**Mecanum-wheeled transport platform for indoor lines**

**Who and why**
- Our plant automation team moves parts between cells whose aisles leave no room to steer round corners.
- We need a low, driverless carrier that drives forward and sideways and turns on the spot.
- We will build five a year, as lines ask for them.

**Load and motion**
- Payload 200 kg, in 600 × 400 mm Euro containers set on a flat deck.
- At least 0.8 m/s, reached within 2 s, fully loaded.
- Level, dry indoor floors. No parking on slopes.

**Size**
- At most 1,100 mm long and 900 mm wide over everything.
- Deck no higher than 240 mm.
- At least 40 mm clear of the floor, for cable covers.
- No more than 65 kg empty.

**Power**
- On-board 24 V supply, 480 W at most.
- At least 45 minutes at full draw between charges.

**People**
- An emergency stop that hand or foot can reach with a container aboard. It uses our standard 22 mm panel button (IEC 60947-5-1) and withstands a 250 N push.
- Stops within 0.6 m from full speed, fully loaded, after the button is pressed.
- Senses a person about 0.25 m from either end, as a warning only.
- A light, visible from above, shows that the platform is live.

**Service**
- Any wheel comes off without disturbing its bearings.
- The battery comes out from above.
- No cable may cross a moving joint.

**Who makes it**
- A filament-printing workshop with a small machine shop.
- Its largest printer takes 400 × 350 mm in plan.
- Five a year won't carry large tooling.

## Design

**What the floor and the load ask**

1. **Weight.** I allow 55 kg for the platform. With 200 kg aboard that is 255 kg, or 2,500 N: 625 N a wheel. The frame has no suspension, so on an uneven floor two diagonal wheels may carry everything, at 1,250 N each.
2. **Drive.** I assume a rolling resistance of 0.05 and an acceleration of 0.5 m/s². That takes 125 + 128 = 253 N, or 253 × 0.14 / 4 = 8.9 Nm at each 280 mm wheel. I allow a third more for roller friction sideways: 12 Nm.

**Which way the rollers slant**

3. The wheels stand at x ±345 and y ±319, nearly a square, so the choice of hands decides whether the platform can turn. A wheel pushes only along the roller on the floor.
   - With those rollers lying across the diagonals, each push passes (345 + 319) / 1.414 = 470 mm from the middle. At 13 Nm a wheel pushes with 131 N, so four give 4 × 131 × 0.47 = 246 Nm. Turning resistance is about 0.05 × 2,500 × 0.47 = 59 Nm.
   - With the hands swapped the lever is 18 mm and the moment 10 Nm. It would not turn.

   Seen from above, the top rollers therefore form an X.

**A deck between the wheels**

4. A deck over 280 mm wheels would break the 240 mm limit. I put it between them, at 212 mm. It is 416 mm wide beside the wheels, and 404 mm of that is flat inside the rounded edges, enough for a 400 mm container. The wheels' inner faces are 462 mm apart.
   - On a bare deck the container could work its way off an end or into the turning wheels, only 31 mm from its sides. A printed fence on each of its four sides, 25 mm high, leaves it 2 mm of play to each side and 3 mm to each end.
   - Some containers have walls set in from the rim. With walls 15 mm further in, a container can twist until its rim's corner is 200 + 17 × 300 / 165 = 231 mm from the centreline, level with the wheels' inner faces. Only a rim above the wheels' tops, 68 mm over the deck, surely clears them; the buyer must confirm its height.
   - If all wheels brake at their peak of 20 Nm, the load pushes with 4 × 20 / 0.14 × 200 / 255 = 448 N. At a fence's top that pulls each of its two screws with 448 × 25 / (2 × 26) = 215 N.
5. The frame is a printed PETG lattice that includes the drive mountings, motor openings and housing cage. An aluminium profile frame would need separate brackets for all of these.
6. Cut along both centrelines, a quarter would be 485 mm long and miss the 400 mm printer. Cuts at x ±100 and along the middle of each end give four corners of about 385 × 272 mm and two wings of 200 × 216 mm. Steel dowels and epoxy join them. They print deck down, so the frame's lengthwise pull runs along the layers.

**Nine rollers that hand over smoothly**

7. Each roller is 146 mm long, 52 mm across its belly and set at 45 degrees. It carries the wheel through about 46 degrees of turn. Nine rollers, 40 degrees apart, leave 6 degrees of overlap; eight would leave about one.
8. The wheel is two printed halves, parted at mid-width. Each prints face down, and together they trap an aluminium hub flange.
9. At handover, 59 mm from the roller's middle, one lug takes about 547 N. On 7.4 mm of a 10 mm pin that is 7.4 MPa, or 15 MPa on two wheels. The hardened pin also serves as inner race for two HK1010 needle bearings.
10. The tread is 3.5 mm of TPU moulded over a printed core. At 180 rollers a year, one small mould is worth having.

**Holding an overhung wheel on a plastic wall**

11. As the floor contact runs along a roller, it moves up to 41 mm outboard of the wheel's middle. Two 6204 bearings within the 31 mm wall could be only 17 mm apart, and the weight would load the outer one with 625 × 208 / 17 = 7.6 kN. A turned aluminium cartridge reaches out under the belt and sets them 50 mm apart: 625 × 205 / 50 = 2.6 kN.
12. At the outer bearing the 42CrMo4 axle sees 625 × 0.155 = 97 Nm from the weight and up to 20 Nm from side thrust at the floor. On 20 mm diameter that is 149 MPa, or 272 MPa on two wheels. The notch at the shoulder's 0.9 mm fillet comes on top, so the axle's fatigue life must be worked out before release.
13. Six M6 screws hold the flange. Four sit below the axle, where the wheel pulls the flange off its seat.

**One belt instead of a gearbox**

14. A NEMA 24 stepper gives about 3 Nm running and 4.5 Nm holding, too little to drive a wheel directly. In line with the axle, the 112 mm long motor would leave only 13 mm for a gearbox before the platform's centreline. I put the motor beside the axle and use an HTD 5M belt from 14 teeth to 65: 3 × 4.64 = 13.9 Nm, about 13 after losses. That is only 8% above the 12 needed, which rests on an assumed resistance, so it isn't shown to be enough. The peak is about 20 Nm.
15. The large pulley is a printed cup that reaches over the cartridge, so the belt pulls between the bearing centres. It bolts to the wheel, so drive torque bypasses the axle. Slots in the aluminium motor plate give ±3 mm for tensioning.

**Stopping and being seen**

16. A single stop button would be out of reach from the far side, so one sits beyond each wing's tip, tilted 45 degrees. Its top is 15 mm below the deck, so a load can't press it, and it is 58 mm inside the wheels' outer faces. A push of 250 N, 62 mm outside the holder's screws, bends the fork with 15.5 Nm: about 16 MPa at the screw holes.
17. The two are wired in series, so either drops a contactor, which connects the motor rail to a 1 ohm resistor. The turning motors then brake the platform.
18. Four copper electrodes, two under each end of the deck, sense people. White LEDs shine through a translucent housing and lid. A container covers these, so a white lamp also stands on each end fence, in the 185 mm of deck that stays uncovered.

**Wiring**

19. Everything electrical except motors, electrodes, stop buttons and end lamps sits in the central housing. Motor cables and stop leads enter through glands, electrode and lamp leads through grommets. The motors are fixed to the frame, so no cable crosses a moving joint.

**Making**

- Printed PETG: frame, wheel halves, hub caps, wheel pulleys, roller cores, stop holders, fences, housing and lid. Roller cores have their bearing seats bored afterwards.
- Turned: axles, hubs, cartridges, sleeves and spacers. Keyways are milled in the axles and broached in the hubs.
- Laser-cut: motor plates, tray, thrust washers and electrodes.
- Roller pins: sawn from tube, tapped, case-hardened and ground.
- Etched and assembled: power, control and light boards, in FR4.
- Bought: motors, belts, small pulleys, bearings, battery, drivers, switches, end lamps and fasteners.

**Assembly and service**

1. Bond the six frame segments on their dowels; set inserts and electrodes.
2. Build each axle into its cartridge and screw it to the wall.
3. Fit pulley and plate to each motor, pass it through the wall and hang the belt.
4. Bolt wheel halves, hub and pulley together loosely. Fit rollers and pins, which align the halves, then tighten.
5. Slide the wheel onto its axle and into the belt; fit sleeve, end bolt and cap; tension the belt.
6. Screw the housing into its cage. Fit glands, panel parts, stop buttons, fences with their lamps, battery, tray and boards, then the lid.

A wheel comes off by its cap and end bolt, leaving the bearings alone. The battery comes out after lid, light board and tray.

**Check against the brief**

| Target | Verdict |
|---|---|
| 1,100 × 900 mm | Met: 970 × 814 mm |
| Deck 240 mm | Met: 212 mm |
| Floor clearance 40 mm | Met: 45.5 mm under the side walls |
| 600 × 400 mm container | Met, with 2 mm of flat deck to spare each side, if its rim is confirmed to clear the wheels |
| 65 kg | To be weighed; estimate 55 kg |
| 200 kg payload | To be tested, bonds, fences and creep included; the axles' fatigue life is to be worked out |
| Forward, sideways, turning | Met by layout; turning 246 Nm against 59 |
| 0.8 m/s within 2 s | To be tested; 60 rpm gives 0.88 m/s |
| 24 V, 480 W | Missed as drawn: 24 V × (2 × 10 + 1) A = 504 W, so the drivers' current must be limited |
| 45 minutes | Met on paper: 24 V × 20 Ah / 480 W = 60 minutes |
| Stop within 0.6 m | To be tested; estimate 0.45 m |
| Stop button within reach, 250 N | Reach met from both sides; a 22.4 mm keyed hole takes the standard 22 mm button; 250 N gives 16 MPa in the holder, which is to be tested with its inserts |
| Sensing at 0.25 m | Not shown: the electrodes lie 56 mm inside the ends, so they must reach 306 mm, and I estimate 0.3 m; they must grow, then be tested |
| Live light | Met: with a container over the lid, a lamp at each end stays in view |
| Wheel and battery access | Met |
| No cable across a joint | Met |
| Five a year, 400 × 350 mm printer | Met |

Trade-off I accept:
- Without current nothing holds the platform on a slope.

Still open:
- Near full speed the motors' own voltage takes up most of the 24 V, so acceleration will fade there. Rolling resistance must be measured and the motors' torque at 280 rpm worked out; if 0.8 m/s takes over 2 s, they need a faster winding.
- There are no encoders: lost steps go unseen. Nor does the model have anything yet to guide a driverless platform; a guidance sensor that also corrects lost steps must be chosen.

**To do next**

The gravest miss holds up the release: nothing keeps the platform from running into people. Sensing reaches less far than the stopping distance and doesn't cover the sides. It is no collision guard. Safety laser scanners must trip the stop circuit, looking further than the tested stopping distance whichever way the platform moves; in tight aisles that may cost speed. Their number, places and protective fields have to be worked out, and the model that follows doesn't have them yet.

design.py (build123d, millimetres) builds the pieces and their assembly, and ends with product, the parts list, where each made piece names the folder of its shop programs. Its other words: bodies: what moves as one, the first standing still; joins: how the copies of a body hold; joints: a tree, each at 0 in the pose drawn; couples: gears, screws, belts and cables; rolls: how it runs on the floor; cables: drawn only; order: each copy with the way it comes from, and how far; show: about six seconds of the product at work; along: threaded on before the wire is fixed; carries: the load of its use; yearly: how many are made in a year; spec: the ratings, loads, sizes and flows of such a product; drives: what moves each axis; tools: tool points with their payload. Part 1 of 2:

FILE: design.py
"""Printed omnidirectional platform: a lattice frame on four belt-driven mecanum wheels. The front is -x, the left side -y."""
import functools
import math

from build123d import *


# Layout
AXLE_X, WHEEL_Y, WHEEL_R = 345, 319, 140
PAYLOAD_KG, SHOW_RUN = 200, 440
CORNERS = {"front left": (-1, -1), "front right": (-1, 1), "rear right": (1, 1), "rear left": (1, -1)}
WHEEL_TURN = {"front left": 191, "front right": 61, "rear right": 127, "rear left": 354}
LEAD_IN, EDGE_BREAK, PRINT_PLAY, PUSH_PLAY, GLUE_GAP, SHEET_CORNER = 0.5, 0.3, 0.4, 0.2, 0.3, 5
CLEARANCE = {3: 3.4, 4: 4.5, 5: 5.5, 6: 6.6, 12: 13}
PITCH = {3: 0.5, 4: 0.7, 5: 0.8, 6: 1, 12: 1.75}
INSERT_L = {4: 8, 5: 9, 6: 12}
SOCKET_HEAD = {3: (5.5, 2.5), 4: (7, 3), 5: (8.5, 4), 6: (10, 5)}  # ISO 4762: head, key
PAN_HEAD = {4: (8, 3.1), 5: (9.5, 3.7)}  # ISO 7045: head, height
HEXAGON = {6: (10, 5.2, 1.8), 12: (18, 10.8, 3.6)}  # ISO 7040: flats, height, collar
WASHER = {5: (10, 5.3, 1), 6: (12, 6.4, 1.6)}  # ISO 7089

# Deck: outlines are points (x, y) of a spline, for a quarter, a half or the whole of each
DECK_Z, DECK_T, DECK_EDGE = 212, 15, 6
DECK_OUTLINE = [(485, 0), (481, 55), (469, 110), (451, 165), (437, 193), (410, 207), (370, 208), (310, 208), (250, 209), (200, 218), (150, 243), (100, 273), (50, 296), (0, 304)]
WELL = [(132, 0), (131, 55), (127, 95), (116, 118), (93, 128), (50, 131), (0, 132)]
NOSE_OPENING = [(436, 0), (433, 30), (420, 48), (387, 52), (340, 49), (295, 42), (250, 33), (200, 22), (167, 15), (155, 10), (151, 0)]
SHOULDER_OPENING = [(154, 70), (166, 60), (200, 59), (250, 64), (300, 75), (350, 94), (386, 117), (402, 145), (400, 172), (381, 182), (335, 179), (295, 168), (250, 152), (205, 137), (172, 126), (157, 102)]
WING_OPENING = [(0, 243), (22, 237), (46, 218), (68, 189), (77, 166), (66, 154), (35, 152), (0, 152)]
SLANT_OPENING = [(56, 262), (66, 263), (100, 245), (150, 215), (200, 195), (232, 184), (237, 175), (208, 162), (172, 155), (142, 166), (104, 201), (72, 238)]

# Cage round the housing: half widths, and windows as (across, z)
KEEL_Z, LEDGE_Z, CAGE_TOP = 46, 66, 205
CAGE_IN, CAGE_OUT, CAGE_CORNER, CAGE_CHINE, CAGE_EDGE = 117, 140, 42, 28, 7
FUNNEL_W, FUNNEL_H = 18, 9
FLOOR_OPENING = (216, 176, 6)  # within the ledge that the housing stands on
CAGE_SIDE_WINDOW = [(0, 188), (32, 187), (54, 174), (55, 142), (46, 112), (24, 99), (0, 97)]
CAGE_END_WINDOW = [(0, 188), (38, 187), (58, 176), (49, 146), (32, 117), (0, 107)]

# Side walls: corners (x, z, radius); the horn near the vehicle's end runs up into the deck
WALL_IN, WALL_OUT, WALL_EDGE, WALL_TOP = 145, 174, 8, 204
WALL_OUTLINE = [(108, 191, 14), (108, 72, 40), (300, 41, 250), (410, 66, 50), (441, 230, 12), (405, 230, 12), (400, 180, 20), (310, 180, 120), (258, 168, 40), (226, 191, 30)]
WALL_WINDOW = [(250, 114), (226, 109), (218, 92), (232, 78), (265, 72), (305, 71), (326, 80), (318, 94), (285, 105)]
PAD_Y, PAD_T, PAD_CORNER = 176, 14, 12
AXLE_PAD_RIM, MOTOR_PAD = 3, (76, 94)  # seats of the cartridge and the motor plate

# End walls: part of a cone about an upright axis, with openings as (across, z)
NOSE_AXIS_X, NOSE_R, NOSE_LEAN, NOSE_T, NOSE_FOOT_Z, NOSE_SWEEP, NOSE_EDGE = 80, 400, 14, 32, 78, 27.5, 8
NOSE_WINDOW = [(0, 193), (34, 192), (59, 183), (66, 160), (59, 130), (36, 113), (0, 109)]
NOSE_OVAL = [(8, 188), (23, 180), (28, 150), (26, 122), (5, 110), (-18, 119), (-26, 145), (-15, 174)]
NOSE_OVAL_ANGLE = 18

# Struts, lofted through round or oval sections
WING_STRUT = [(128, 77, 50, 16, 90), (158, 92, 23, 14, 58), (195, 119, 17, 13, 50), (240, 157, 17, 13, 45), (264, 182, 23, 13, 28), (275, 201, 38, 17, 0)]  # y, z, half width, half depth, slope
KEEL_RAIL = [(104, 112, 68, 14), (140, 123, 66, 17), (180, 136, 65, 17), (235, 153, 64, 13), (275, 161, 61, 7)]  # x, y, z, radius
CAGE_POST = [(120, 124, 68, 12), (123, 135, 100, 17), (123, 138, 140, 17), (124, 139, 175, 18), (127, 141, 202, 20)]  # x, y, z, radius
HAUNCH = [(172, 159, 172, 48, 10), (176, 155, 187, 50, 11), (180, 146, 204, 48, 7)]  # x, y, z, half length, half width
HAUNCH_TURNS = (0, 4, 12)

# The frame is six dowelled and bonded segments that suit the printer's room
SEAM_X, CORNER_W = 100, 272
DOWELS = {6: 20, 10: 40}
CROSS_SEAM_DOWELS = [(104, 56, 10), (165, 204.5, 6), (259, 204.5, 6)]  # y, z, d
LONG_SEAM_DOWELS = [(462, 202, 10), (437, 94, 10), (128, 86, 10)]  # x, z, d

# Proximity electrodes under the deck, with a groove for each lead
ELECTRODE, ELECTRODE_AT, ELECTRODE_POCKET = (56, 38, 0.3), (401, 79), 1
LEAD_FROM, LEAD_TO, LEAD_GROOVE = (375, 74), (176, 36), 3.2

# Wheel: z runs outward along the axle, from the wheel's middle
WHEEL_W, RIM_R, LUG_R, RIM_W, RIM_EDGE = 176, 132, 135, 40, 3
FACE = WHEEL_W / 2
MOUTH_R, THROAT_R, MOUTH_DEPTH, DRUM_R, DRUM_BLEND = 97, 73, 35, 85, 15
SPOKES, SPOKE_T, SPOKE_EDGE, BOSS_R = 6, 10, 2.5, 31
BOLT_BOSS_R, BOLT_BOSS_END, WHEEL_BOLT_R, WHEEL_BOLT_L = 41, 22, 30, 110
CAP_D, CAP_T, CAP_SCREW_R, CAP_SCREW_L, CAP_SCREW_SINK = 52, 7.5, 20, 12, 3

# Rollers
ROLLERS, ROLLER_ANGLE, ROLLER_CIRCLE_R, ROLLER_L = 9, 45, 114, 146
POCKET_R, BOLT_SEAT, BOLT_POCKET_D = 25, 82, 18
LAYER_STEP = 0.06  # by which the layers stand proud of the lugs' slanted faces
WASHER_SEAT = BOLT_SEAT + LAYER_STEP
HEAD_SEAT = WASHER_SEAT + WASHER[6][2]
TREAD_T, CORE_BORE, CORE_FLARE = 3.5, 11.5, (12.8, 13.3, 4)  # the tread is moulded over the core, not printed with it
NEEDLE, NEEDLE_PLAY = (10, 14, 10), 0.04  # HK1010
NEEDLE_SEAT_D, NEEDLE_SEAT_L = NEEDLE[1] - 0.08, NEEDLE[2] - EDGE_BREAK  # the cup is also shut in between a shoulder and the thrust washer
END_PLAY, THRUST_D, THRUST_BORE, THRUST_T = 0.5, 22, 10.5, 1
ROLLER_SCREW_L, ROLLER_STUD_L, PIN_TAP_L, PIN_HOLE = 10, 20, 10, 10.1  # the pin lies in both lugs; screw and nut only keep it there
PIN_L, PIN_BORE = 2 * WASHER_SEAT, 6 - PITCH[6]
LUG_GAP = ROLLER_L + 2 * (END_PLAY + THRUST_T + LAYER_STEP)

# Axle and its bearings: places along the axle are distances from the vehicle's middle
BEARING, INNER_RING_D, BEARING_CORNER, BEARING_SPAN = (20, 47, 14), 28.6, 1, 50  # 6204-2RS
BEARING_SEAT_D, SEAT_FILLET = BEARING[0] + 0.012, 0.9  # 20 m5; the outer rings slide into 47 H7
CARTRIDGE_D, CARTRIDGE_END, LIP_T, LIP_BORE = 56, 218, 3, 40
SPIGOT_D = CARTRIDGE_D - PRINT_PLAY
BEARING_Y = (WALL_IN + LIP_T, WALL_IN + LIP_T + BEARING_SPAN)
SHOULDER_Y, SPACER_L = BEARING_Y[1] + BEARING[2], BEARING_SPAN - BEARING[2]
OUTER_SPACER, INNER_SPACER, AXLE_WASHER = (46.8, 41), (26, 20.2), (27, 13, 6)
CIRCLIP_T, CIRCLIP_BORE, GROOVE_D, GROOVE_W = 1.75, 41, 49.5, 1.85  # DIN 472, 47
FLANGE_D, FLANGE_FLAT, FLANGE_T, FLANGE_SCREW_L = 88, 31, 7, 18
FLANGE_SCREW_R, FLANGE_SCREW_ANGLES = 36, (30, 150, 225, 255, 285, 315)  # four lie below the axle, where the wheel pulls the flange off its seat
AXLE_D, AXLE_THREAD_L, THREAD_CHAMFER, RELIEF, AXLE_TAP_L, AXLE_DRILL = 26, 24, 1.3, (9.4, 3), 22, (10.2, 26)
HUB_D, HUB_L, HUB_FLANGE_D, HUB_FLANGE_T = 36, 60, 74, 8
HUB_Y = WHEEL_Y - HUB_L / 2
AXLE_SEAT_Y, AXLE_END = BEARING_Y[0] + 1, HUB_Y + HUB_L - 1
AXLE_START = AXLE_SEAT_Y - AXLE_THREAD_L
HUB_SEAT_D = BEARING[0] - 0.02
KEY_W, KEY_L, KEY_DEPTH, HUB_KEYWAY, KEY_Y = 6, 25, 3.5, 12.8, HUB_Y + 15  # DIN 6885 A
END_SLEEVE_L, END_BOLT_L = FACE - CAP_T - HUB_L / 2, 70

# Belt drive, HTD 5M: pitch, width, tooth counts and the motor's mounting
BELT_PITCH, BELT_W, BELT_BACK, BELT_CORD, BELT_Y = 5, 25, 1.7, 0.57, 187
GROOVE_R, GROOVE_DEPTH = 1.6, 2.2
MOTOR_TEETH, WHEEL_TEETH, BELT_CENTRES = 14, 65, 171.4  # the centres of a belt 550 long
PULLEY_Y, PULLEY_FACE_W, PULLEY_BORE, PULLEY_WEB_Y, WHEEL_BOLT_Y = 185, BELT_W + 4, 86, 220, 227
PINION_D, PINION_HUB_L, PINION_FLANGE_T, PINION_W, SET_SCREW_L = 25, 8, 1.5, BELT_W + 2, 6
SET_SCREW_Z, SET_SCREW_ANGLES = -PINION_W / 2 - 3.5, (0, 90)
MOTOR_X = AXLE_X - BELT_CENTRES
MOTOR_W, MOTOR_L, MOTOR_CORNER, MOTOR_PILOT, MOTOR_HOLES = 60, 112, 4, (38.1, 1.6), 47.14  # NEMA 24
MOTOR_FLANGE_T, MOTOR_FLANGE_HOLE, MOTOR_SCALLOP = 7.5, 5, 10.5
MOTOR_SHAFT, MOTOR_TAIL, SHAFT_FLAT, MOTOR_CAP_L = (10, 30), (8, 18), 0.5, 12
MOTOR_SOCKET, MOTOR_SOCKET_DROP, MOTOR_CABLE_D, ROTOR_D, ROTOR_INSET = (10, 18, 8), 21, 6, 32, 20
PILOT_HOLE = MOTOR_PILOT[0] + 0.3
MOTOR_PLATE, PLATE_HOLES, BELT_TRAVEL, PLATE_SCREW_L, MOTOR_SCREW_L = (68, 92, 4.76), (36, 77), 3, 14, 12

# Housing and lid
HOUSING_HALF, HOUSING_CORNER, HOUSING_WALL, HOUSING_TOP = 115, 40, 3, 198
HOUSING_IN, FLOOR_Z = HOUSING_HALF - HOUSING_WALL, LEDGE_Z + HOUSING_WALL
LID_T, LID_LIP, SKIRT_H, SKIRT_T, SKIRT_PLAY, BEAD, BEAD_L, BEAD_DROP = 3, 2, 9, 1.8, 0.25, 1, 30, 6
LID_DOTS, LID_DOT_D = [(-10, 76), (10, 84), (4, 60)], 4

# In the housing
HOUSING_SCREWS, HOUSING_SCREW_L, TRAY_POSTS, POST_D, KERB_H = (110, 202), 12, (170, 168), 14, 8
GLAND_Y, GLAND_Z, GROMMET_Y, GROMMET_Z, GROMMET_HOLE = 15, 130, 30, 166, 6
STOP_GLAND_AT, SWITCH_AT, CHARGE_AT = (-22, 158), (20, 158), (0, 126)  # reached under the right wing, or through it; the left stop's gland lies opposite, under the left wing
SWITCH_HOLE, CHARGE_HOLE, PANEL_DEPTH, CHARGE_DEPTH = (22.4, 30.4), 12.4, 26, 12
GLAND_L, GLAND_THREAD_L, GLAND_NUT, GROMMET_LIP, TIE_W = 22, 8, (15, 3), 1.5, 2.5
VENT, VENT_PITCH, VENTS, FLOOR_VENT_Y, WALL_VENT_Z = (3, 8), 7, 11, 80, 182
BATTERY, BATTERY_PAD = (200, 135, 42), (170, 80, 6)  # soft foam: squeezed by a third, it presses with about 100 N
TRAY, TRAY_Z, TRAY_CORNER = (216, 216, 4.76), 115, 34
TRAY_NOTCHES = {0: (70, 18), 90: (130, 28), 180: (70, 18), 270: (70, 6)}  # side: width, depth; the tray lifts out past glands and panel parts
TRAY_TOP = TRAY_Z + TRAY[2]
DRIVER, DRIVER_X, DRIVER_HOLES, DRIVER_BASE, DRIVER_SCREW_L = (54, 110, 26), 61, (44, 102), 3, 8
BOARD_T, BOARD_CORNER, BOARD_HOLE, BOARD_SCREW_L = 1.6, 3, 3.2, 6
BOARD_LIFT, LIGHT_LIFT, STUD_L, STANDOFF_TAP_L = 8, 60, 5, 6
BOARD_Z, LIGHT_Z = TRAY_TOP + BOARD_LIFT, TRAY_TOP + LIGHT_LIFT
BOARD_TOP = BOARD_Z + BOARD_T
POWER_BOARD, POWER_HOLES, POWER_Y = (62, 128), (53, 119), 11
RESISTOR, RESISTOR_AT, RESISTOR_HOLE, RESISTOR_SCREW_L = (16, 21, 5), (-22, 14), (3.6, 6), 10  # TO-247, placed by its hole: diameter, distance from the end
RESISTOR_LEAD, RESISTOR_PITCH, RESISTOR_REACH, RESISTOR_PIN, RESISTOR_ACCESS = (1.2, 0.6), 10.9, 20, 1.5, 6.4
CONTROL_BOARD, CONTROL_HOLES, CONTROL_Y = (140, 48), (131, 39), -82
LIGHT_BOARD, LIGHT_HOLES = (196, 150), (186, 130)
# Plugs on the two lower boards: x, y in the vehicle
XT60_AT = {"battery": (-8, 57), "switch": (20, 57)}
XT30_AT = {"front driver": (-24, -22), "rear driver": (24, -22)}
XH2_AT = {"charge": (0, 69), "light": (18, -63), "front left": (-55, -101), "front right": (-44, -101), "rear right": (44, -101), "rear left": (55, -101)}
XH4_AT = {"right stop": (-12, -46), "left stop": (22, -85)}
XH5_AT = {"power link": (10, -46), "control link": (-21, -63)}  # a pole count of its own, so that no driver cable fits
XH6_AT = {"front driver": (-44, -63), "rear driver": (44, -63)}
LIGHT_PLUG_AT, LAMP_PLUG_X = (18, -36), 88
XT60, XT30, XH_H, XH_W, XH_PITCH = (16, 8, 22), (10, 5, 16), 10, 5.8, 2.5
XT60_PITCH, XT30_PITCH, XT60_PIN, XT30_PIN = 7.2, 5, 4.5, 1.8
DRIVER_PLUG_X, DRIVER_PLUG_H = 12, 6
BATTERY_LEAD_X, BATTERY_LEAD_Z, RISER_Y, LOOM_Z = -54, 90, 92, 168
MAIN_WIRE_D, WIRE_D, SIGNAL_CABLE_D, SENSOR_LEAD_D, BEND = 3.5, 2.5, 3.8, 1.8, 4
SENSOR_DROP_X, SENSOR_RUN_X = 152, {-1: 100, 1: 80}

# Stop buttons: they face up and out beyond the wings' tips, below the load and between the wheels
STOP_HEAD, STOP_COLLAR, STOP_D, STOP_DEPTH, STOP_THREAD, STOP_NUT = (40, 32), (30, 18), 22, 30, (3, 16), (27, 4)
STOP_HOLE, STOP_KEYWAY = 22.4, (3.4, 13)  # panel hole D22 to IEC 60947-5-1, with its keyway
STOP_TILT, STOP_REACH, STOP_PANEL_T, STOP_RECESS_D, STOP_LEAD_OUT, STOP_LEAD_TURN = 45, 38, 5, 32, 12, (255, 138)
HOLDER_W, HOLDER_T, HOLDER_Z, HOLDER_HEEL_Y, HOLDER_BEND_Y = 110, 15, DECK_Z - DECK_T, 230, 296
HOLDER_TIP, HOLDER_FORK = (44, 64, 14), (72, 292, 16)  # width, end and corner of the tongue, and of the gap round the strut
HOLDER_HEEL = (5, 36)  # thickness of the fork's ends, and length of their taper
HOLDER_FIX_X, HOLDER_SCREW_Y, HOLDER_PEG_Y, HOLDER_PEG, HOLDER_SLOT, HOLDER_SCREW_L = 45, 276, 240, (6, 5), 1.5, 25

# Fences keep the container on the deck; those at the ends carry lamps that it can't cover
FENCE_AT, FENCE_H, FENCE_T, FENCE_FOOT, FENCE_LEAD, FENCE_SCREW_Y, FENCE_SCREW_L = (303, 202), 25, 10, 43, 5, 17, 20
END_FENCE, SIDE_FENCE = (164, 70), (330, 69)  # length, and the screws' distance from the middle
LAMP_D, LAMP_DEPTH, LAMP_HEAD, LAMP_NUT, LAMP_Y, LAMP_LEAD_Z = 16, 25, (20, 4), (20, 3), 27, 158

UP = (Align.CENTER, Align.CENTER, Align.MIN)
DOWN = (Align.CENTER, Align.CENTER, Align.MAX)
CUT = Mode.SUBTRACT


def rod(d, z0, z1, mode=Mode.ADD):
    """A cylinder from z0 to z1, at each of the current locations."""
    with Locations((0, 0, z0)):
        Cylinder(d / 2, z1 - z0, align=UP, mode=mode)


def block(w, h, z0, z1, mode=Mode.ADD):
    """A box from z0 to z1, at each of the current locations."""
    with Locations((0, 0, z0)):
        Box(w, h, z1 - z0, align=UP, mode=mode)


def insert_hole(m):
    """The blind hole of a heat-set insert, with room for the screw's tip."""
    rod(m + 1, -INSERT_L[m] - 3, 0, CUT)


def circles(piece, *where):
    """The piece's round edges of the given (diameter, z)."""
    return [e for e in piece.edges().filter_by(GeomType.CIRCLE)
            if any(abs(2 * e.radius - d) + abs(e.arc_center.Z - z) < 1e-3 for d, z in where)]


def spline_face(points, plane):
    """A closed curve through the points: the middle lap of three, which has no kink where it closes."""
    laps, steps = Edge.make_spline(3 * (points[2:] + points[:2]) + [points[2]]), 3 * len(points)
    return plane * Face(Wire([Edge.make_spline([laps @ ((1 + k / steps) / 3) for k in range(steps)], periodic=True)]))


def rounded_square(half, corner, z):
    with BuildSketch(Plane.XY.offset(z)) as square:
        RectangleRounded(2 * half, 2 * half, corner)
    return square.sketch


def hexagon(flats, z=0):
    with BuildSketch(Plane.XY.offset(z)) as outline:
        RegularPolygon(flats / 2, 6, major_radius=False)
    return outline.sketch


def flange_outline(rim=0):
    """The cartridge's flange, with y up: its flat lies under the side wall's top edge."""
    with BuildSketch() as outline:
        Circle(FLANGE_D / 2 + rim)
        split(bisect_by=Plane.XZ.offset(-FLANGE_FLAT - rim))
    return outline.sketch


def both_x(points):
    return points + [(-x, y) for x, y in points[::-1] if x]


def both_y(points):
    return points + [(x, -y) for x, y in points[::-1] if y]


def flipped(points, sx, sy):
    return [(sx * x, sy * y) for x, y in points]


def grid(spacing, x=0, y=0):
    """The four corners of a hole pattern."""
    return [(x + sx * spacing[0] / 2, y + sy * spacing[1] / 2) for sx, sy in CORNERS.values()]


def polar(r, angles):
    return [(r * math.cos(math.radians(a)), r * math.sin(math.radians(a))) for a in angles]


def tip_radius(teeth):
    return teeth * BELT_PITCH / math.tau - BELT_CORD


FLANGE_SCREWS = polar(FLANGE_SCREW_R, FLANGE_SCREW_ANGLES)
WHEEL_BOLTS = polar(WHEEL_BOLT_R, range(0, 360, 360 // SPOKES))
CAP_SCREWS = polar(CAP_SCREW_R, (90, 270))
MOTOR_SCREWS = grid((MOTOR_HOLES, MOTOR_HOLES))
SET_SCREW_HOLES = [Pos(0, 0, SET_SCREW_Z) * Rot(0, 0, a) * Rot(0, 90, 0) for a in SET_SCREW_ANGLES]
DRIVER_SCREWS = grid(DRIVER_HOLES, -DRIVER_X) + grid(DRIVER_HOLES, DRIVER_X)
BOARD_SCREWS = grid(POWER_HOLES, y=POWER_Y) + grid(CONTROL_HOLES, y=CONTROL_Y)
HOLDER_SCREWS, HOLDER_PEGS = (both_x([(HOLDER_FIX_X, y)]) for y in (HOLDER_SCREW_Y, HOLDER_PEG_Y))
TRAY_TAPS = DRIVER_SCREWS + BOARD_SCREWS + grid(LIGHT_HOLES) + [RESISTOR_AT]
SIDES = [Pos(), Rot(0, 0, 180)]  # right, then left


# ---------------------------------------------------------------- frame

@functools.cache
def deck():
    top = Plane.XY.offset(DECK_Z)
    openings = [both_y(both_x(WELL))]
    openings += [flipped(o, s, s) for o in (both_y(NOSE_OPENING), both_x(WING_OPENING)) for s in (1, -1)]
    openings += [flipped(o, *signs) for o in (SHOULDER_OPENING, SLANT_OPENING) for signs in CORNERS.values()]
    with BuildPart() as p:
        extrude(spline_face(both_y(both_x(DECK_OUTLINE)), top), DECK_T, (0, 0, -1))
        extrude([spline_face(o, top) for o in openings], DECK_T, (0, 0, -1), mode=CUT)
        fillet(p.edges().filter_by(lambda e: e.is_closed), DECK_EDGE)
    return p.part


def cage_room():
    """What the housing needs free, with its funnel-shaped mouth."""
    with BuildPart() as p:
        loft([rounded_square(CAGE_IN + w, CAGE_CORNER + w, z) for w, z in ((0, LEDGE_Z), (0, CAGE_TOP - FUNNEL_H), (FUNNEL_W, CAGE_TOP))], ruled=True)
    return p.part


@functools.cache
def cage():
    with BuildPart() as p:
        extrude(rounded_square(CAGE_OUT, CAGE_CORNER, KEEL_Z), CAGE_TOP - KEEL_Z)
        fillet(p.edges().group_by(Axis.Z)[0], CAGE_CHINE)
        add(cage_room(), mode=CUT)
        with BuildSketch(Plane.XY.offset(KEEL_Z)):
            RectangleRounded(*FLOOR_OPENING)
        extrude(amount=LEDGE_Z - KEEL_Z, mode=CUT)
        for window, plane in ((CAGE_SIDE_WINDOW, Plane.XZ), (CAGE_END_WINDOW, Plane.YZ)):
            extrude(spline_face(both_x(window), plane.offset(-2 * CAGE_OUT)), 4 * CAGE_OUT, plane.z_dir, mode=CUT)
        fillet(p.edges().filter_by(lambda e: e.is_closed), CAGE_EDGE)
    return p.part


def side_wall():
    inside = Plane.XZ.offset(-WALL_IN)
    with BuildPart() as p:
        with BuildSketch(inside) as outline:
            Polygon([(x, z) for x, z, _ in WALL_OUTLINE], align=None)
            for x, z, r in WALL_OUTLINE:
                fillet(outline.vertices().sort_by_distance((x, z, 0))[0], r)
        extrude(amount=WALL_OUT - WALL_IN, dir=(0, 1, 0))
        extrude(spline_face(WALL_WINDOW, inside), WALL_OUT - WALL_IN, (0, 1, 0), mode=CUT)
        fillet(p.faces().filter_by(Axis.Y).edges(), WALL_EDGE)
        split(bisect_by=Plane.XY.offset(WALL_TOP + 1), keep=Keep.BOTTOM)
    return p.part


def end_wall():
    foot_r = NOSE_R - (WALL_TOP - NOSE_FOOT_Z) * math.tan(math.radians(NOSE_LEAN))
    with BuildPart() as p:
        with BuildSketch(Plane.XZ.rotated((0, 0, -NOSE_SWEEP))):
            Polygon((NOSE_R, WALL_TOP), (NOSE_R - NOSE_T, WALL_TOP), (foot_r - NOSE_T, NOSE_FOOT_Z), (foot_r, NOSE_FOOT_Z), align=None)
        revolve(revolution_arc=2 * NOSE_SWEEP)
        fillet(p.edges().filter_by_position(Axis.Z, 0, WALL_TOP - 1), NOSE_EDGE)
        for opening, angle in ((both_x(NOSE_WINDOW), 0), (NOSE_OVAL, NOSE_OVAL_ANGLE)):
            across = Plane.YZ.rotated((0, 0, angle))
            extrude(spline_face(opening, across), 2 * NOSE_R, across.z_dir, mode=CUT)
        fillet([e for f in p.faces().filter_by(GeomType.CONE) for w in f.inner_wires() for e in w.edges()], NOSE_EDGE)
    return p.part


def wing_strut():
    with BuildPart() as p:
        for y, z, w, t, slope in WING_STRUT:
            with BuildSketch(Pos(0, y, z) * Rot(-slope, 0, 0)):
                Ellipse(w, t)
        loft()
    return p.part


def round_strut(rows, along):
    with BuildPart() as p:
        for *centre, r in rows:
            with BuildSketch(Plane(tuple(centre), (0, 1, 0), along)):
                Circle(r)
        loft()
        add(cage_room(), mode=CUT)
    return p.part


def haunch():
    """Blends the side wall, over the motor, into the deck's rib."""
    with BuildPart() as p:
        for (x, y, z, length, width), turn in zip(HAUNCH, HAUNCH_TURNS):
            with BuildSketch(Plane((x, y, z))):
                Ellipse(length, width, rotation=turn)
        loft()
    return p.part


def dowel_places(d):
    """The middle of each dowel of that size, with z along it."""
    across = [Pos(sx * SEAM_X, sy * y, z) * Rot(0, 90, 0) for sx, sy in CORNERS.values() for y, z, size in CROSS_SEAM_DOWELS if size == d]
    along = [Pos(sx * x, 0, z) * Rot(90, 0, 0) for sx in (-1, 1) for x, z, size in LONG_SEAM_DOWELS if size == d]
    return across + along


def dowel_holes():
    for d, length in DOWELS.items():
        with Locations(*dowel_places(d)):
            Cylinder((d + GLUE_GAP) / 2, length + 2, mode=CUT)


@functools.cache
def make_frame_corner_a():
    """The rear right corner; turned half round, it is the front left one."""
    underside = DECK_Z - DECK_T
    axle_seat, motor_seat = (Plane((x, PAD_Y, WHEEL_R), (-1, 0, 0), (0, 1, 0)) for x in (AXLE_X, MOTOR_X))
    with BuildPart() as p:
        for member in (deck(), cage(), Pos(NOSE_AXIS_X) * end_wall()):
            add(member & Solid.make_box(2 * AXLE_X, CORNER_W, 2 * DECK_Z, Plane((SEAM_X, 0, 0))))
        for member in (side_wall(), round_strut(KEEL_RAIL, (1, 0, 0)), round_strut(CAGE_POST, (0, 0, 1)), haunch()):
            add(member)
        extrude(axle_seat * flange_outline(AXLE_PAD_RIM), -PAD_T)
        with BuildSketch(motor_seat):
            RectangleRounded(*MOTOR_PAD, PAD_CORNER)
        extrude(amount=-PAD_T)
        with Locations(axle_seat):
            CounterSinkHole(CARTRIDGE_D / 2, CARTRIDGE_D / 2 + 1, PAD_Y - WALL_IN + 1, 90)
            with Locations(*FLANGE_SCREWS):
                insert_hole(6)
        with BuildSketch(motor_seat):
            RectangleRounded(MOTOR_W + 2 * BELT_TRAVEL, MOTOR_W + 2, MOTOR_CORNER)
        extrude(amount=-MOTOR_L, mode=CUT)
        with Locations(motor_seat), Locations(*grid(PLATE_HOLES)):
            insert_hole(5)
        with Locations((FENCE_AT[0] + FENCE_SCREW_Y, END_FENCE[1], DECK_Z)):
            insert_hole(5)
        with Locations(ELECTRODE_AT):
            block(ELECTRODE[0] + 1, ELECTRODE[1] + 1, underside, underside + ELECTRODE_POCKET, CUT)
        with BuildSketch(Plane.XY.offset(underside)):
            SlotCenterPoint((Vector(LEAD_FROM) + Vector(LEAD_TO)) / 2, LEAD_FROM, LEAD_GROOVE)
        extrude(amount=LEAD_GROOVE, mode=CUT)
        dowel_holes()
    return p.part


def make_frame_corner_b():
    with BuildPart() as p:
        add(make_frame_corner_a())
        mirror(about=Plane.XZ, mode=Mode.REPLACE)
    return p.part


def make_frame_wing():
    """Two pegs and two inserts under its tip take a stop holder; two inserts on top take a fence"""
    with BuildPart() as p:
        for member in (deck(), cage()):
            add(member & Solid.make_box(2 * SEAM_X, WHEEL_Y, 2 * DECK_Z, Plane((-SEAM_X, 0, 0))))
        add(wing_strut())
        with Locations(*[(x, y, LEDGE_Z) for x, y in grid(HOUSING_SCREWS)]):
            insert_hole(5)
        with Locations(*[(x, FENCE_AT[1] + FENCE_SCREW_Y, DECK_Z) for x in (-SIDE_FENCE[1], SIDE_FENCE[1])]):
            insert_hole(5)
        with Locations(*[Pos(x, y, HOLDER_Z) * FLIP for x, y in HOLDER_SCREWS]):
            insert_hole(5)
        with Locations(*at_height(HOLDER_PEGS, HOLDER_Z)):
            rod(HOLDER_PEG[0], -HOLDER_PEG[1], 0)
        chamfer(circles(p, (HOLDER_PEG[0], HOLDER_Z - HOLDER_PEG[1])), 2 * LEAD_IN)
        dowel_holes()
    return p.part


def make_electrode():
    with BuildPart() as p:
        with BuildSketch():
            RectangleRounded(*ELECTRODE[:2], SHEET_CORNER)
        extrude(amount=ELECTRODE[2])
    return p.part


# ---------------------------------------------------------------- wheel

def roller_place(k, hand):
    """Roller k in its wheel: z along the roller, x away from the axle."""
    return Rot(0, 0, k * 360 / ROLLERS) * Pos(ROLLER_CIRCLE_R) * Rot(hand * ROLLER_ANGLE, 0, 0)


def wheel_half(hand, side):
    """Rim with lugs, drum, spokes and boss; side is 1 for the outer half and -1 for the inner one."""
    rim = [(THROAT_R, 0), (THROAT_R, FACE - MOUTH_DEPTH), (MOUTH_R, FACE), (RIM_R - RIM_EDGE, FACE), (RIM_R, FACE - RIM_EDGE),
           (LUG_R, FACE - RIM_W), (DRUM_R + DRUM_BLEND, FACE - RIM_W), (DRUM_R, FACE - RIM_W - DRUM_BLEND), (DRUM_R, 0)]
    boss = [(0, 0), (BOLT_BOSS_R, 0), (BOLT_BOSS_R, FACE), (0, FACE)]
    if side > 0:
        boss[2:3] = [(BOLT_BOSS_R, BOLT_BOSS_END), (BOSS_R, BOLT_BOSS_END + DRUM_BLEND), (BOSS_R, FACE)]
    spoke = both_x([(SPOKE_T / 2, 0), (SPOKE_T / 2, FACE - SPOKE_EDGE), (SPOKE_T / 2 - SPOKE_EDGE, FACE)])
    joint_face = Plane.XY if side < 0 else Plane.XY.rotated((180, 0, 0))
    with BuildPart() as spoke_blade:
        with BuildSketch(Plane.YZ.offset(HUB_D / 2)):
            Polygon(flipped(spoke, 1, side), align=None)
        extrude(amount=MOUTH_R - HUB_D / 2, dir=(1, 0, 0))
        with BuildSketch(Plane.XZ):
            Polygon(flipped([(0, 0), *rim[:3], (0, FACE)], 1, side), align=None)
        revolve(mode=Mode.INTERSECT)
    with BuildPart() as p:
        for outline in (rim, boss):
            with BuildSketch(Plane.YZ):
                Polygon(flipped(outline, 1, side), align=None)
            revolve()
        with PolarLocations(0, SPOKES):
            add(spoke_blade.part)
        with Locations(*[roller_place(k, hand) for k in range(ROLLERS)]):
            for d, span in ((2 * POCKET_R, (-LUG_GAP / 2, LUG_GAP / 2)), (BOLT_POCKET_D, sorted((side * BOLT_SEAT, side * RIM_R)))):
                rod(d, *span, CUT)
                with Locations((d / 2, 0)):
                    block(d, d, *span, CUT)
            rod(PIN_HOLE, -BOLT_SEAT, BOLT_SEAT, CUT)
        with Locations(joint_face):
            Hole((AXLE_D + PRINT_PLAY) / 2)
            Hole((HUB_FLANGE_D + PRINT_PLAY) / 2, HUB_FLANGE_T / 2)
            with Locations((0, 0, -HUB_FLANGE_T / 2)):
                CounterSinkHole((HUB_D + PUSH_PLAY) / 2, HUB_D / 2 + 1, (HUB_L - HUB_FLANGE_T) / 2 + 2, 90)
            with Locations(*[(x, y, -HUB_FLANGE_T / 2) for x, y in WHEEL_BOLTS]):
                if side > 0:
                    insert_hole(6)
                else:
                    Hole(CLEARANCE[6] / 2)
        if side > 0:
            rod(CAP_D + PRINT_PLAY, FACE - CAP_T, FACE, CUT)
            with Locations(*[(x, y, FACE - CAP_T) for x, y in CAP_SCREWS]):
                insert_hole(4)
    return p.part


def make_outer_half_a():
    return wheel_half(1, 1)


def make_outer_half_b():
    return wheel_half(-1, 1)


def make_inner_half_a():
    return wheel_half(1, -1)


def make_inner_half_b():
    return wheel_half(-1, -1)


def make_hub_cap():
    """Locks the head of the end bolt; twelve points let it fit at every 30 degrees of tightening"""
    with BuildPart() as p:
        rod(CAP_D, 0, CAP_T)
        chamfer(p.edges().filter_by(GeomType.CIRCLE), LEAD_IN)
        with BuildSketch():
            for turn in (0, 30):
                RegularPolygon((HEXAGON[12][0] + PUSH_PLAY) / 2, 6, major_radius=False, rotation=turn)
        extrude(amount=CAP_T, mode=CUT)
        with Locations(*[(x, y, CAP_T) for x, y in CAP_SCREWS]):
            CounterBoreHole(CLEARANCE[4] / 2, (PAN_HEAD[4][0] + PRINT_PLAY) / 2, CAP_SCREW_SINK)
    return p.part


def barrel(under=0):
    """The roller's body, less a skin: its arc keeps all nine rollers on the wheel's circle. Flared ends key the skin."""
    belly = WHEEL_R - ROLLER_CIRCLE_R - under
    arc_r = WHEEL_R + ROLLER_CIRCLE_R / math.tan(math.radians(ROLLER_ANGLE)) ** 2
    end = belly - arc_r + math.sqrt(arc_r ** 2 - (ROLLER_L / 2) ** 2)
    with BuildPart() as p:
        with BuildSketch(Plane.XZ):
            with BuildLine():
                crown = ThreePointArc((end, -ROLLER_L / 2), (belly, 0), (end, ROLLER_L / 2))
                Polyline(crown @ 1, (0, ROLLER_L / 2), (0, -ROLLER_L / 2), crown @ 0)
            make_face()
        revolve()
        if under:
            with Locations(*p.faces().filter_by(Axis.Z)):
                Cone(*CORE_FLARE, align=DOWN)
    return p.part


def make_roller_core():
    with BuildPart() as p:
        add(barrel(TREAD_T))
        Hole(CORE_BORE / 2)
        with Locations(*p.faces().filter_by(Axis.Z)):
            CounterSinkHole(NEEDLE_SEAT_D / 2, NEEDLE_SEAT_D / 2 + LEAD_IN, NEEDLE_SEAT_L, 90)
            with Locations((0, 0, -NEEDLE_SEAT_L)):
                Cone(CORE_BORE / 2, NEEDLE_SEAT_D / 2, (NEEDLE_SEAT_D - CORE_BORE) / 2, align=DOWN, mode=CUT)
    return p.part


def make_roller_tread():
    with BuildPart() as p:
        add(barrel())
        add(barrel(TREAD_T), mode=CUT)
    return p.part


def ring(outside, bore, length, edge=0):
    with BuildPart() as p:
        rod(outside, 0, length)
        Hole(bore / 2)
        if edge:
            chamfer(circles(p, (outside, 0), (outside, length)), edge)
    return p.part


def make_roller_pin():
    """The needles' inner race, 10 h6, tapped M6 at both ends."""
    with BuildPart() as p:
        Cylinder(NEEDLE[0] / 2, PIN_L)
        Hole(PIN_BORE / 2)
        with Locations(*p.faces().filter_by(Axis.Z)):
            Hole(6 / 2, PIN_TAP_L)
    return p.part


def make_thrust_washer():
    return ring(THRUST_D, THRUST_BORE, THRUST_T)


def make_needle_bearing():
    return ring(NEEDLE[1], NEEDLE[0] + NEEDLE_PLAY, NEEDLE[2], EDGE_BREAK)


def make_hub():
    with BuildPart() as p:
        Cylinder(HUB_D / 2, HUB_L)
        Cylinder(HUB_FLANGE_D / 2, HUB_FLANGE_T)
        Hole(BEARING[0] / 2)
        for s in (1, -1):
            chamfer(circles(p, (HUB_D, s * HUB_L / 2), (BEARING[0], s * HUB_L / 2), (HUB_FLANGE_D, s * HUB_FLANGE_T / 2)), LEAD_IN)
        with Locations(*WHEEL_BOLTS):
            Hole(CLEARANCE[6] / 2)
        with Locations((HUB_KEYWAY / 2, 0)):
            Box(HUB_KEYWAY, KEY_W, HUB_L, mode=CUT)
    return p.part


def key_body():
    with BuildPart() as p:
        with BuildSketch(Plane.YZ.offset(BEARING[0] / 2 - KEY_DEPTH)):
            SlotOverall(KEY_L, KEY_W, rotation=90)
        extrude(amount=KEY_W)
    return p.part


def make_key():
    return key_body()


def make_axle():
    """z = 0 is the shoulder that bears on the outer bearing."""
    start, seat, hub, end = (y - SHOULDER_Y for y in (AXLE_START, AXLE_SEAT_Y, HUB_Y, AXLE_END))
    with BuildPart() as p:
        rod(12, start, seat - RELIEF[1])
        rod(RELIEF[0], seat - RELIEF[1], seat)
        rod(BEARING_SEAT_D, seat, 0)
        rod(AXLE_D, 0, hub)
        rod(HUB_SEAT_D, hub, end)
        fillet(circles(p, (BEARING_SEAT_D, 0)), SEAT_FILLET)
        chamfer(circles(p, (BEARING_SEAT_D, seat), (AXLE_D, 0), (AXLE_D, hub), (HUB_SEAT_D, end)), LEAD_IN)
        chamfer(circles(p, (12, start)), THREAD_CHAMFER)
        rod(12, end - AXLE_TAP_L, end, CUT)
        rod(AXLE_DRILL[0], end - AXLE_DRILL[1], end, CUT)
        with Locations((0, 0, KEY_Y - SHOULDER_Y)):
            add(key_body(), mode=CUT)
    return p.part


def make_end_sleeve():
    return ring(AXLE_D, CLEARANCE[12], END_SLEEVE_L, LEAD_IN)


# ---------------------------------------------------------------- bearings and belt drive

def make_cartridge():
    """z = 0 is the flange's face on the frame."""
    back, lip, groove, nose = (y - PAD_Y for y in (WALL_IN, BEARING_Y[0], SHOULDER_Y, CARTRIDGE_END))
    with BuildPart() as p:
        extrude(flange_outline(), FLANGE_T)
        rod(SPIGOT_D, back, nose)
        rod(LIP_BORE, back, lip, CUT)
        rod(BEARING[1], lip, nose, CUT)
        rod(GROOVE_D, groove, groove + GROOVE_W, CUT)
        chamfer(circles(p, (SPIGOT_D, back), (SPIGOT_D, nose), (BEARING[1], nose)), 2 * LEAD_IN)
        with Locations(*FLANGE_SCREWS):
            Hole(CLEARANCE[6] / 2)
    return p.part


def make_outer_spacer():
    return ring(*OUTER_SPACER, SPACER_L, EDGE_BREAK)


def make_inner_spacer():
    return ring(*INNER_SPACER, SPACER_L, EDGE_BREAK)


def make_axle_washer():
    return ring(*AXLE_WASHER, EDGE_BREAK)


def make_bearing_inner_ring():
    with BuildPart() as p:
        add(ring(INNER_RING_D, BEARING[0], BEARING[2]))
        fillet(circles(p, (BEARING[0], 0), (BEARING[0], BEARING[2])), BEARING_CORNER)
    return p.part


def make_bearing_outer_ring():
    return ring(BEARING[1], INNER_RING_D + 0.2, BEARING[2])


def make_circlip():
    with BuildPart() as p:
        add(ring(GROOVE_D, CIRCLIP_BORE, CIRCLIP_T))
        with Locations((GROOVE_D / 2, 0)):
            block(GROOVE_D / 2, 10, 0, CIRCLIP_T, CUT)
        with Locations(*polar(CIRCLIP_BORE / 2 + 2, (-20, 20))):
            Hole(1)
    return p.part


def belt_grooves(teeth, z):
    with BuildSketch(Plane.XY.offset(z)) as grooves:
        with PolarLocations(tip_radius(teeth), teeth):
            SlotOverall(2 * GROOVE_DEPTH, 2 * GROOVE_R)
    return grooves.sketch


def make_wheel_pulley():
    """A cup that reaches over the cartridge, so that the belt pulls between the bearings; z = 0 is its mouth."""
    length, r = WHEEL_Y - FACE - PULLEY_Y, tip_radius(WHEEL_TEETH)
    with BuildPart() as p:
        rod(2 * r, 0, length)
        chamfer(circles(p, (2 * r, length)), r - BOLT_BOSS_R)
        extrude(belt_grooves(WHEEL_TEETH, 0), PULLEY_FACE_W, mode=CUT)
        rod(PULLEY_BORE, 0, PULLEY_WEB_Y - PULLEY_Y, CUT)
        Hole((AXLE_D + PRINT_PLAY) / 2)
        with Locations(*WHEEL_BOLTS):
            Hole(CLEARANCE[6] / 2)
            rod(WASHER[6][0] + 1, 0, WHEEL_BOLT_Y - PULLEY_Y, CUT)
    return p.part


def flatted_shaft(d, z0, z1, mode=Mode.ADD):
    with BuildSketch(Plane.XY.offset(z0)) as section:
        Circle(d / 2)
        with Locations((d - SHAFT_FLAT, 0)):
            Rectangle(d, d, mode=CUT)
    extrude(section.sketch, z1 - z0, mode=mode)


def make_motor_pulley():
    """z = 0 is the middle of the teeth."""
    with BuildPart() as p:
        Cylinder(tip_radius(MOTOR_TEETH), PINION_W)
        extrude(belt_grooves(MOTOR_TEETH, -PINION_W / 2), PINION_W, mode=CUT)
        rod(PINION_D, PINION_W / 2, PINION_W / 2 + PINION_FLANGE_T)
        rod(PINION_D, -PINION_W / 2 - PINION_HUB_L, -PINION_W / 2)
        Hole(MOTOR_SHAFT[0] / 2)
        with Locations(*SET_SCREW_HOLES):
            rod(4, 0, PINION_D, CUT)
    return p.part


def make_belt():
    """Without its teeth"""
    with BuildPart() as p:
        with BuildSketch():
            for back, mode in ((BELT_BACK, Mode.ADD), (0, CUT)):
                big, small = tip_radius(WHEEL_TEETH) + back, tip_radius(MOTOR_TEETH) + back
                touch = math.degrees(math.acos((big - small) / BELT_CENTRES))
                a, b = polar(big, (touch, -touch))
                c, d = [(x + BELT_CENTRES, y) for x, y in polar(small, (-touch, touch))]
                with BuildLine():
                    ThreePointArc(a, (-big, 0), b)
                    Line(b, c)
                    ThreePointArc(c, (BELT_CENTRES + small, 0), d)
                    Line(d, a)
                make_face(mode=mode)
        extrude(amount=BELT_W)
    return p.part


def motor_section(z):
    """The body's square, with its corners scalloped for the flange's screws."""
    with BuildSketch(Plane.XY.offset(z)) as section:
        Rectangle(MOTOR_W, MOTOR_W)
        with GridLocations(MOTOR_W, MOTOR_W, 2, 2):
            RectangleRounded(2 * MOTOR_SCALLOP, 2 * MOTOR_SCALLOP, MOTOR_CORNER, mode=CUT)
    return section.sketch


def make_motor():
    """z = 0 is the mounting face."""
    with BuildPart() as p:
        block(MOTOR_W, MOTOR_W, -MOTOR_FLANGE_T, 0)
        fillet(p.edges().filter_by(Axis.Z), MOTOR_CORNER)
        extrude(motor_section(MOTOR_CAP_L - MOTOR_L), MOTOR_L - MOTOR_CAP_L)
        rod(MOTOR_PILOT[0], 0, MOTOR_PILOT[1])
        rod(ROTOR_D + 1, MOTOR_CAP_L - MOTOR_L, -MOTOR_CAP_L, CUT)
        Hole(MOTOR_SHAFT[0] / 2 + 0.05)
        with Locations(*MOTOR_SCREWS):
            Hole(MOTOR_FLANGE_HOLE / 2)
    return p.part


def make_motor_end_bell():
    """The socket lies toward +x."""
    with BuildPart() as p:
        extrude(motor_section(0), MOTOR_CAP_L)
        Hole(MOTOR_SHAFT[0] / 2 + 0.05)
        with PolarLocations(MOTOR_W / 2, 4, 33):
            rod(5.5, -1.5, 0)
        with Locations((MOTOR_SOCKET_DROP, 0)):
            block(*MOTOR_SOCKET[:2], -MOTOR_SOCKET[2], 0)
    return p.part


def make_motor_rotor():
    with BuildPart() as p:
        flatted_shaft(MOTOR_SHAFT[0], MOTOR_PILOT[1], MOTOR_SHAFT[1])
        rod(MOTOR_SHAFT[0], -MOTOR_L, MOTOR_PILOT[1])
        rod(ROTOR_D, ROTOR_INSET - MOTOR_L, -ROTOR_INSET)
        rod(MOTOR_TAIL[0], -MOTOR_L - MOTOR_TAIL[1], -MOTOR_L)
    return p.part


def make_motor_plate():
    """The slots tension the belt."""
    with BuildPart() as p:
        with BuildSketch():
            RectangleRounded(*MOTOR_PLATE[:2], SHEET_CORNER)
            Circle(PILOT_HOLE / 2, mode=CUT)
            with Locations(*MOTOR_SCREWS):
                Circle(4 / 2, mode=CUT)
            with Locations(*grid(PLATE_HOLES)):
                SlotCenterToCenter(2 * BELT_TRAVEL, CLEARANCE[5], mode=CUT)
        extrude(amount=MOTOR_PLATE[2])
    return p.part


# ---------------------------------------------------------------- housing and electrics

def on_end_wall(sx, y, z):
    return Location(Plane((sx * HOUSING_HALF, y, z), (0, 0, 1), (sx, 0, 0)))


def on_panel(x, z):
    return Location(Plane((x, HOUSING_HALF, z), (1, 0, 0), (0, 1, 0)))


GLAND_PLACES = [on_end_wall(sx, sy * GLAND_Y, GLAND_Z) for sx, sy in CORNERS.values()] + [side * on_panel(*STOP_GLAND_AT) for side in SIDES]
GROMMET_PLACES = [on_end_wall(sx, sy * GROMMET_Y, GROMMET_Z) for sx, sy in CORNERS.values()] + [on_end_wall(sx, 0, LAMP_LEAD_Z) for sx in (-1, 1)]
TONGUE_PLACE = Pos(0, HOLDER_BEND_Y) * Rot(-STOP_TILT, 0, 0)
STOP_SEAT = TONGUE_PLACE * Pos(0, STOP_REACH, STOP_PANEL_T - HOLDER_T)
STOP_PLACE = Pos(0, 0, HOLDER_Z) * STOP_SEAT


def lid_beads(z, play=0):
    """Four vee beads with 45 degree flanks: they click in by hand, and let go when the lid is prised up by its lip."""
    root, high = HOUSING_IN - SKIRT_PLAY, BEAD + play
    with BuildPart() as p:
        with BuildSketch(*[Plane.XZ.rotated((0, 0, a)) for a in range(0, 360, 90)]):
            Polygon((root, z - high), (root + high, z), (root, z + high), align=None)
        extrude(amount=BEAD_L / 2 + 4 * play, both=True)
    return p.part


def make_housing():
    with BuildPart() as p:
        extrude(rounded_square(HOUSING_HALF, HOUSING_CORNER, LEDGE_Z), HOUSING_TOP - LEDGE_Z)
        chamfer(p.edges().group_by(Axis.Z)[0], 2 * LEAD_IN)
        extrude(rounded_square(HOUSING_IN, HOUSING_CORNER - HOUSING_WALL, FLOOR_Z), HOUSING_TOP, mode=CUT)
        block(BATTERY[0] + 1 + 2 * HOUSING_WALL, BATTERY[1] + 1 + 2 * HOUSING_WALL, FLOOR_Z, FLOOR_Z + KERB_H)
        block(BATTERY[0] + 1, BATTERY[1] + 1, FLOOR_Z, FLOOR_Z + KERB_H, CUT)
        with Locations(*[(x, y, TRAY_Z) for x, y in grid(TRAY_POSTS)]):
            rod(POST_D, FLOOR_Z - TRAY_Z, 0)
            insert_hole(4)
        with Locations(*grid(HOUSING_SCREWS)):
            rod(CLEARANCE[5], LEDGE_Z, FLOOR_Z, CUT)
        with GridLocations(VENT_PITCH, 2 * FLOOR_VENT_Y, VENTS, 2):
            block(*VENT, LEDGE_Z, FLOOR_Z, CUT)
        with Locations(on_panel(0, WALL_VENT_Z)), GridLocations(VENT_PITCH, 0, VENTS, 1):
            block(*VENT, -HOUSING_WALL, 0, CUT)
        for places, d in ((GLAND_PLACES, 12 + PRINT_PLAY), (GROMMET_PLACES, GROMMET_HOLE), ([on_panel(*CHARGE_AT)], CHARGE_HOLE)):
            with Locations(*places):
                rod(d, -HOUSING_WALL, 0, CUT)
        with Locations(on_panel(*SWITCH_AT)):
            block(*SWITCH_HOLE, -HOUSING_WALL, 0, CUT)
        add(lid_beads(HOUSING_TOP - BEAD_DROP, SKIRT_PLAY), mode=CUT)
    return p.part


def make_lid():
    """z = 0 lies on the housing's rim."""
    half, corner = HOUSING_IN - SKIRT_PLAY, HOUSING_CORNER - HOUSING_WALL - SKIRT_PLAY
    with BuildPart() as p:
        extrude(rounded_square(half, corner, -SKIRT_H), SKIRT_H)
        chamfer(p.edges().group_by(Axis.Z)[0], LEAD_IN)
        extrude(rounded_square(half - SKIRT_T, corner - SKIRT_T, -SKIRT_H), SKIRT_H, mode=CUT)
        extrude(rounded_square(HOUSING_HALF + LID_LIP, HOUSING_CORNER + LID_LIP, 0), LID_T)
        chamfer(p.edges().group_by(Axis.Z)[-1], LID_T / 2)
        add(lid_beads(-BEAD_DROP))
        with Locations(*LID_DOTS):
            Hole(LID_DOT_D / 2)
    return p.part


def make_tray():
    with BuildPart() as p:
        with BuildSketch():
            RectangleRounded(*TRAY[:2], TRAY_CORNER)
            for side, (width, depth) in TRAY_NOTCHES.items():
                with PolarLocations(TRAY[0] / 2, 1, side):
                    RectangleRounded(2 * depth, width, SHEET_CORNER, mode=CUT)
            with Locations(*grid(TRAY_POSTS)):
                Circle(CLEARANCE[4] / 2, mode=CUT)
            with Locations(*TRAY_TAPS):
                Circle(3 / 2, mode=CUT)
        extrude(amount=TRAY[2])
    return p.part

def make_battery_pad():
    with BuildPart() as p:
        with BuildSketch():
            RectangleRounded(*BATTERY_PAD[:2], SHEET_CORNER)
        extrude(amount=BATTERY_PAD[2])
    return p.part


def bare_board(size, holes):
    with BuildPart() as p:
        with BuildSketch():
            RectangleRounded(*size, BOARD_CORNER)
            with Locations(*grid(holes)):
                Circle(BOARD_HOLE / 2, mode=CUT)
        extrude(amount=BOARD_T)
    return p.part


def make_power_board():
    with BuildPart() as p:
        add(bare_board(POWER_BOARD, POWER_HOLES))
        with Locations((0, -POWER_Y)):
            with Locations(*XT60_AT.values()), GridLocations(XT60_PITCH, 0, 2, 1):
                Hole(XT60_PIN / 2)
            with Locations(*XT30_AT.values()), GridLocations(0, XT30_PITCH, 1, 2):
                Hole(XT30_PIN / 2)
            with Locations(RESISTOR_AT):
                Hole(RESISTOR_ACCESS / 2)
                with Locations((0, RESISTOR_REACH)), GridLocations(RESISTOR_PITCH, 0, 2, 1):
                    Hole(RESISTOR_PIN / 2)
    return p.part


def make_control_board():
    return bare_board(CONTROL_BOARD, CONTROL_HOLES)


def make_light_board():
    return bare_board(LIGHT_BOARD, LIGHT_HOLES)


def make_battery():
    with BuildPart() as p:
        Box(*BATTERY, align=UP)
        fillet(p.edges(), 4)
    return p.part


def make_driver():
    """Finned case on a base plate; the motor plugs face +x, supply and signal plugs stand on top."""
    w, length, h = DRIVER
    with BuildPart() as p:
        block(w, length, 0, DRIVER_BASE)
        block(w, DRIVER_HOLES[1] - 12, DRIVER_BASE, h)
        with GridLocations(6, 60, 8, 2):
            block(3, 30, h - 5, h, CUT)
        with Locations(*grid(DRIVER_HOLES)):
            Hole(CLEARANCE[3] / 2)
        with Locations((-DRIVER_PLUG_X, 0), (DRIVER_PLUG_X, 0)):
            block(8, 18, h, h + DRIVER_PLUG_H)
        with Locations((w / 2, -GLAND_Y, GLAND_Z - TRAY_TOP), (w / 2, GLAND_Y, GLAND_Z - TRAY_TOP)):
            Box(2 * DRIVER_PLUG_H, 20, 12)
    return p.part


def make_braking_resistor():
    """It lies on the tray, on heat paste, with its leads bent up through the power board; the origin is under its screw."""
    (w, length, h), (hole, end), (lead_w, lead_t) = RESISTOR, RESISTOR_HOLE, RESISTOR_LEAD
    with BuildPart() as p:
        with Locations((0, length / 2 - end)):
            block(w, length, 0, h)
        with GridLocations(RESISTOR_PITCH, 0, 2, 1):
            with Locations((0, RESISTOR_REACH / 2)):
                block(lead_w, RESISTOR_REACH, h / 2, h / 2 + lead_t)
            with Locations((0, RESISTOR_REACH)):
                block(lead_w, lead_t, h / 2, BOARD_LIFT + 2 * BOARD_T)
        Hole(hole / 2)
    return p.part


def plug(w, d, h):
    """A keyed board socket with its plug in it."""
    with BuildPart() as p:
        Box(w, d, h, align=UP)
        chamfer(p.edges().filter_by(Axis.Z).group_by(Axis.X)[0], d / 4)
    return p.part


def xh_plug(poles):
    return plug(XH_PITCH * (poles + 1), XH_W, XH_H)


def make_stop_holder():
    """A fork round the wing's strut, with a sloping tongue for the button; z = 0 lies on the deck's underside."""
    (tip_w, tip_y, tip_r), (gap_w, gap_y, gap_r) = HOLDER_TIP, HOLDER_FORK
    with BuildPart() as p:
        with BuildSketch() as fork:
            with Locations((0, HOLDER_HEEL_Y)):
                Rectangle(HOLDER_W, HOLDER_BEND_Y - HOLDER_HEEL_Y, align=(Align.CENTER, Align.MIN))
            fillet(fork.vertices().group_by(Axis.Y)[0], SHEET_CORNER)
        extrude(amount=-HOLDER_T)
        with BuildSketch(Plane.YZ):
            Polygon((HOLDER_HEEL_Y, -HOLDER_HEEL[0]), (HOLDER_HEEL_Y, -HOLDER_T), (HOLDER_HEEL_Y + HOLDER_HEEL[1], -HOLDER_T), align=None)
        extrude(amount=HOLDER_W, both=True, mode=CUT)
        with BuildSketch(TONGUE_PLACE) as tongue:
            Polygon(both_x([(HOLDER_W / 2, 0), (HOLDER_W / 2, HOLDER_T), (tip_w / 2, tip_y)]), align=None)
            fillet(tongue.vertices().filter_by_position(Axis.Y, HOLDER_T / 2, tip_y + 1), tip_r)
        extrude(amount=-HOLDER_T)
        with BuildSketch(Pos(0, HOLDER_HEEL_Y)):
            RectangleRounded(gap_w, 2 * (gap_y - HOLDER_HEEL_Y), gap_r)
        extrude(amount=-2 * HOLDER_T, mode=CUT)
        with BuildSketch():
            for (hole, slot), d in ((HOLDER_SCREWS, CLEARANCE[5]), (HOLDER_PEGS, HOLDER_PEG[0] + PRINT_PLAY)):
                with Locations(hole):
                    Circle(d / 2)
                with Locations(slot):
                    SlotCenterToCenter(HOLDER_SLOT, d)
        extrude(amount=-HOLDER_T, mode=CUT)
        with Locations(STOP_SEAT):
            rod(STOP_RECESS_D, 0, HOLDER_T, CUT)
            rod(STOP_HOLE, -STOP_PANEL_T, 0, CUT)
            with Locations((0, STOP_KEYWAY[1] / 2)):
                block(*STOP_KEYWAY, -STOP_PANEL_T, 0, CUT)
    return p.part


def fence(length, screw_x):
    """An upright with its foot behind it; y = 0 faces the container, and z = 0 lies on the deck."""
    with BuildPart() as p:
        with BuildSketch(Plane.YZ):
            Polygon((0, 0), (FENCE_FOOT, 0), (FENCE_FOOT, FENCE_T), (FENCE_T, FENCE_T), (FENCE_T, FENCE_H), (FENCE_LEAD, FENCE_H), (0, FENCE_H - FENCE_LEAD), align=None)
        extrude(amount=length / 2, both=True)
        with Locations(*both_x([(screw_x, FENCE_SCREW_Y)])):
            rod(CLEARANCE[5], 0, FENCE_T, CUT)
    return p.part


def make_side_fence():
    return fence(*SIDE_FENCE)


def make_end_fence():
    with BuildPart() as p:
        add(fence(*END_FENCE))
        with Locations((0, LAMP_Y)):
            rod(LAMP_D + PRINT_PLAY, 0, FENCE_T, CUT)
    return p.part


def make_live_lamp():
    """z = 0 lies on the fence's foot."""
    with BuildPart() as p:
        rod(LAMP_D, -LAMP_DEPTH, 0)
        rod(LAMP_HEAD[0], 0, LAMP_HEAD[1])
        chamfer(circles(p, LAMP_HEAD), 2 * LEAD_IN)
    return p.part


def make_stop_button():
    """z = 0 lies on the panel; a lug keeps it from turning when it is twisted to release."""
    with BuildPart() as p:
        rod(STOP_HEAD[0], STOP_COLLAR[1], STOP_HEAD[1])
        fillet(circles(p, STOP_HEAD), 8)
        rod(STOP_COLLAR[0], 0, STOP_COLLAR[1])
        rod(STOP_D, -STOP_DEPTH, 0)
        with Locations((0, STOP_KEYWAY[1] / 2)):
            block(*(size - PRINT_PLAY for size in STOP_KEYWAY), -STOP_THREAD[0], 0)
    return p.part
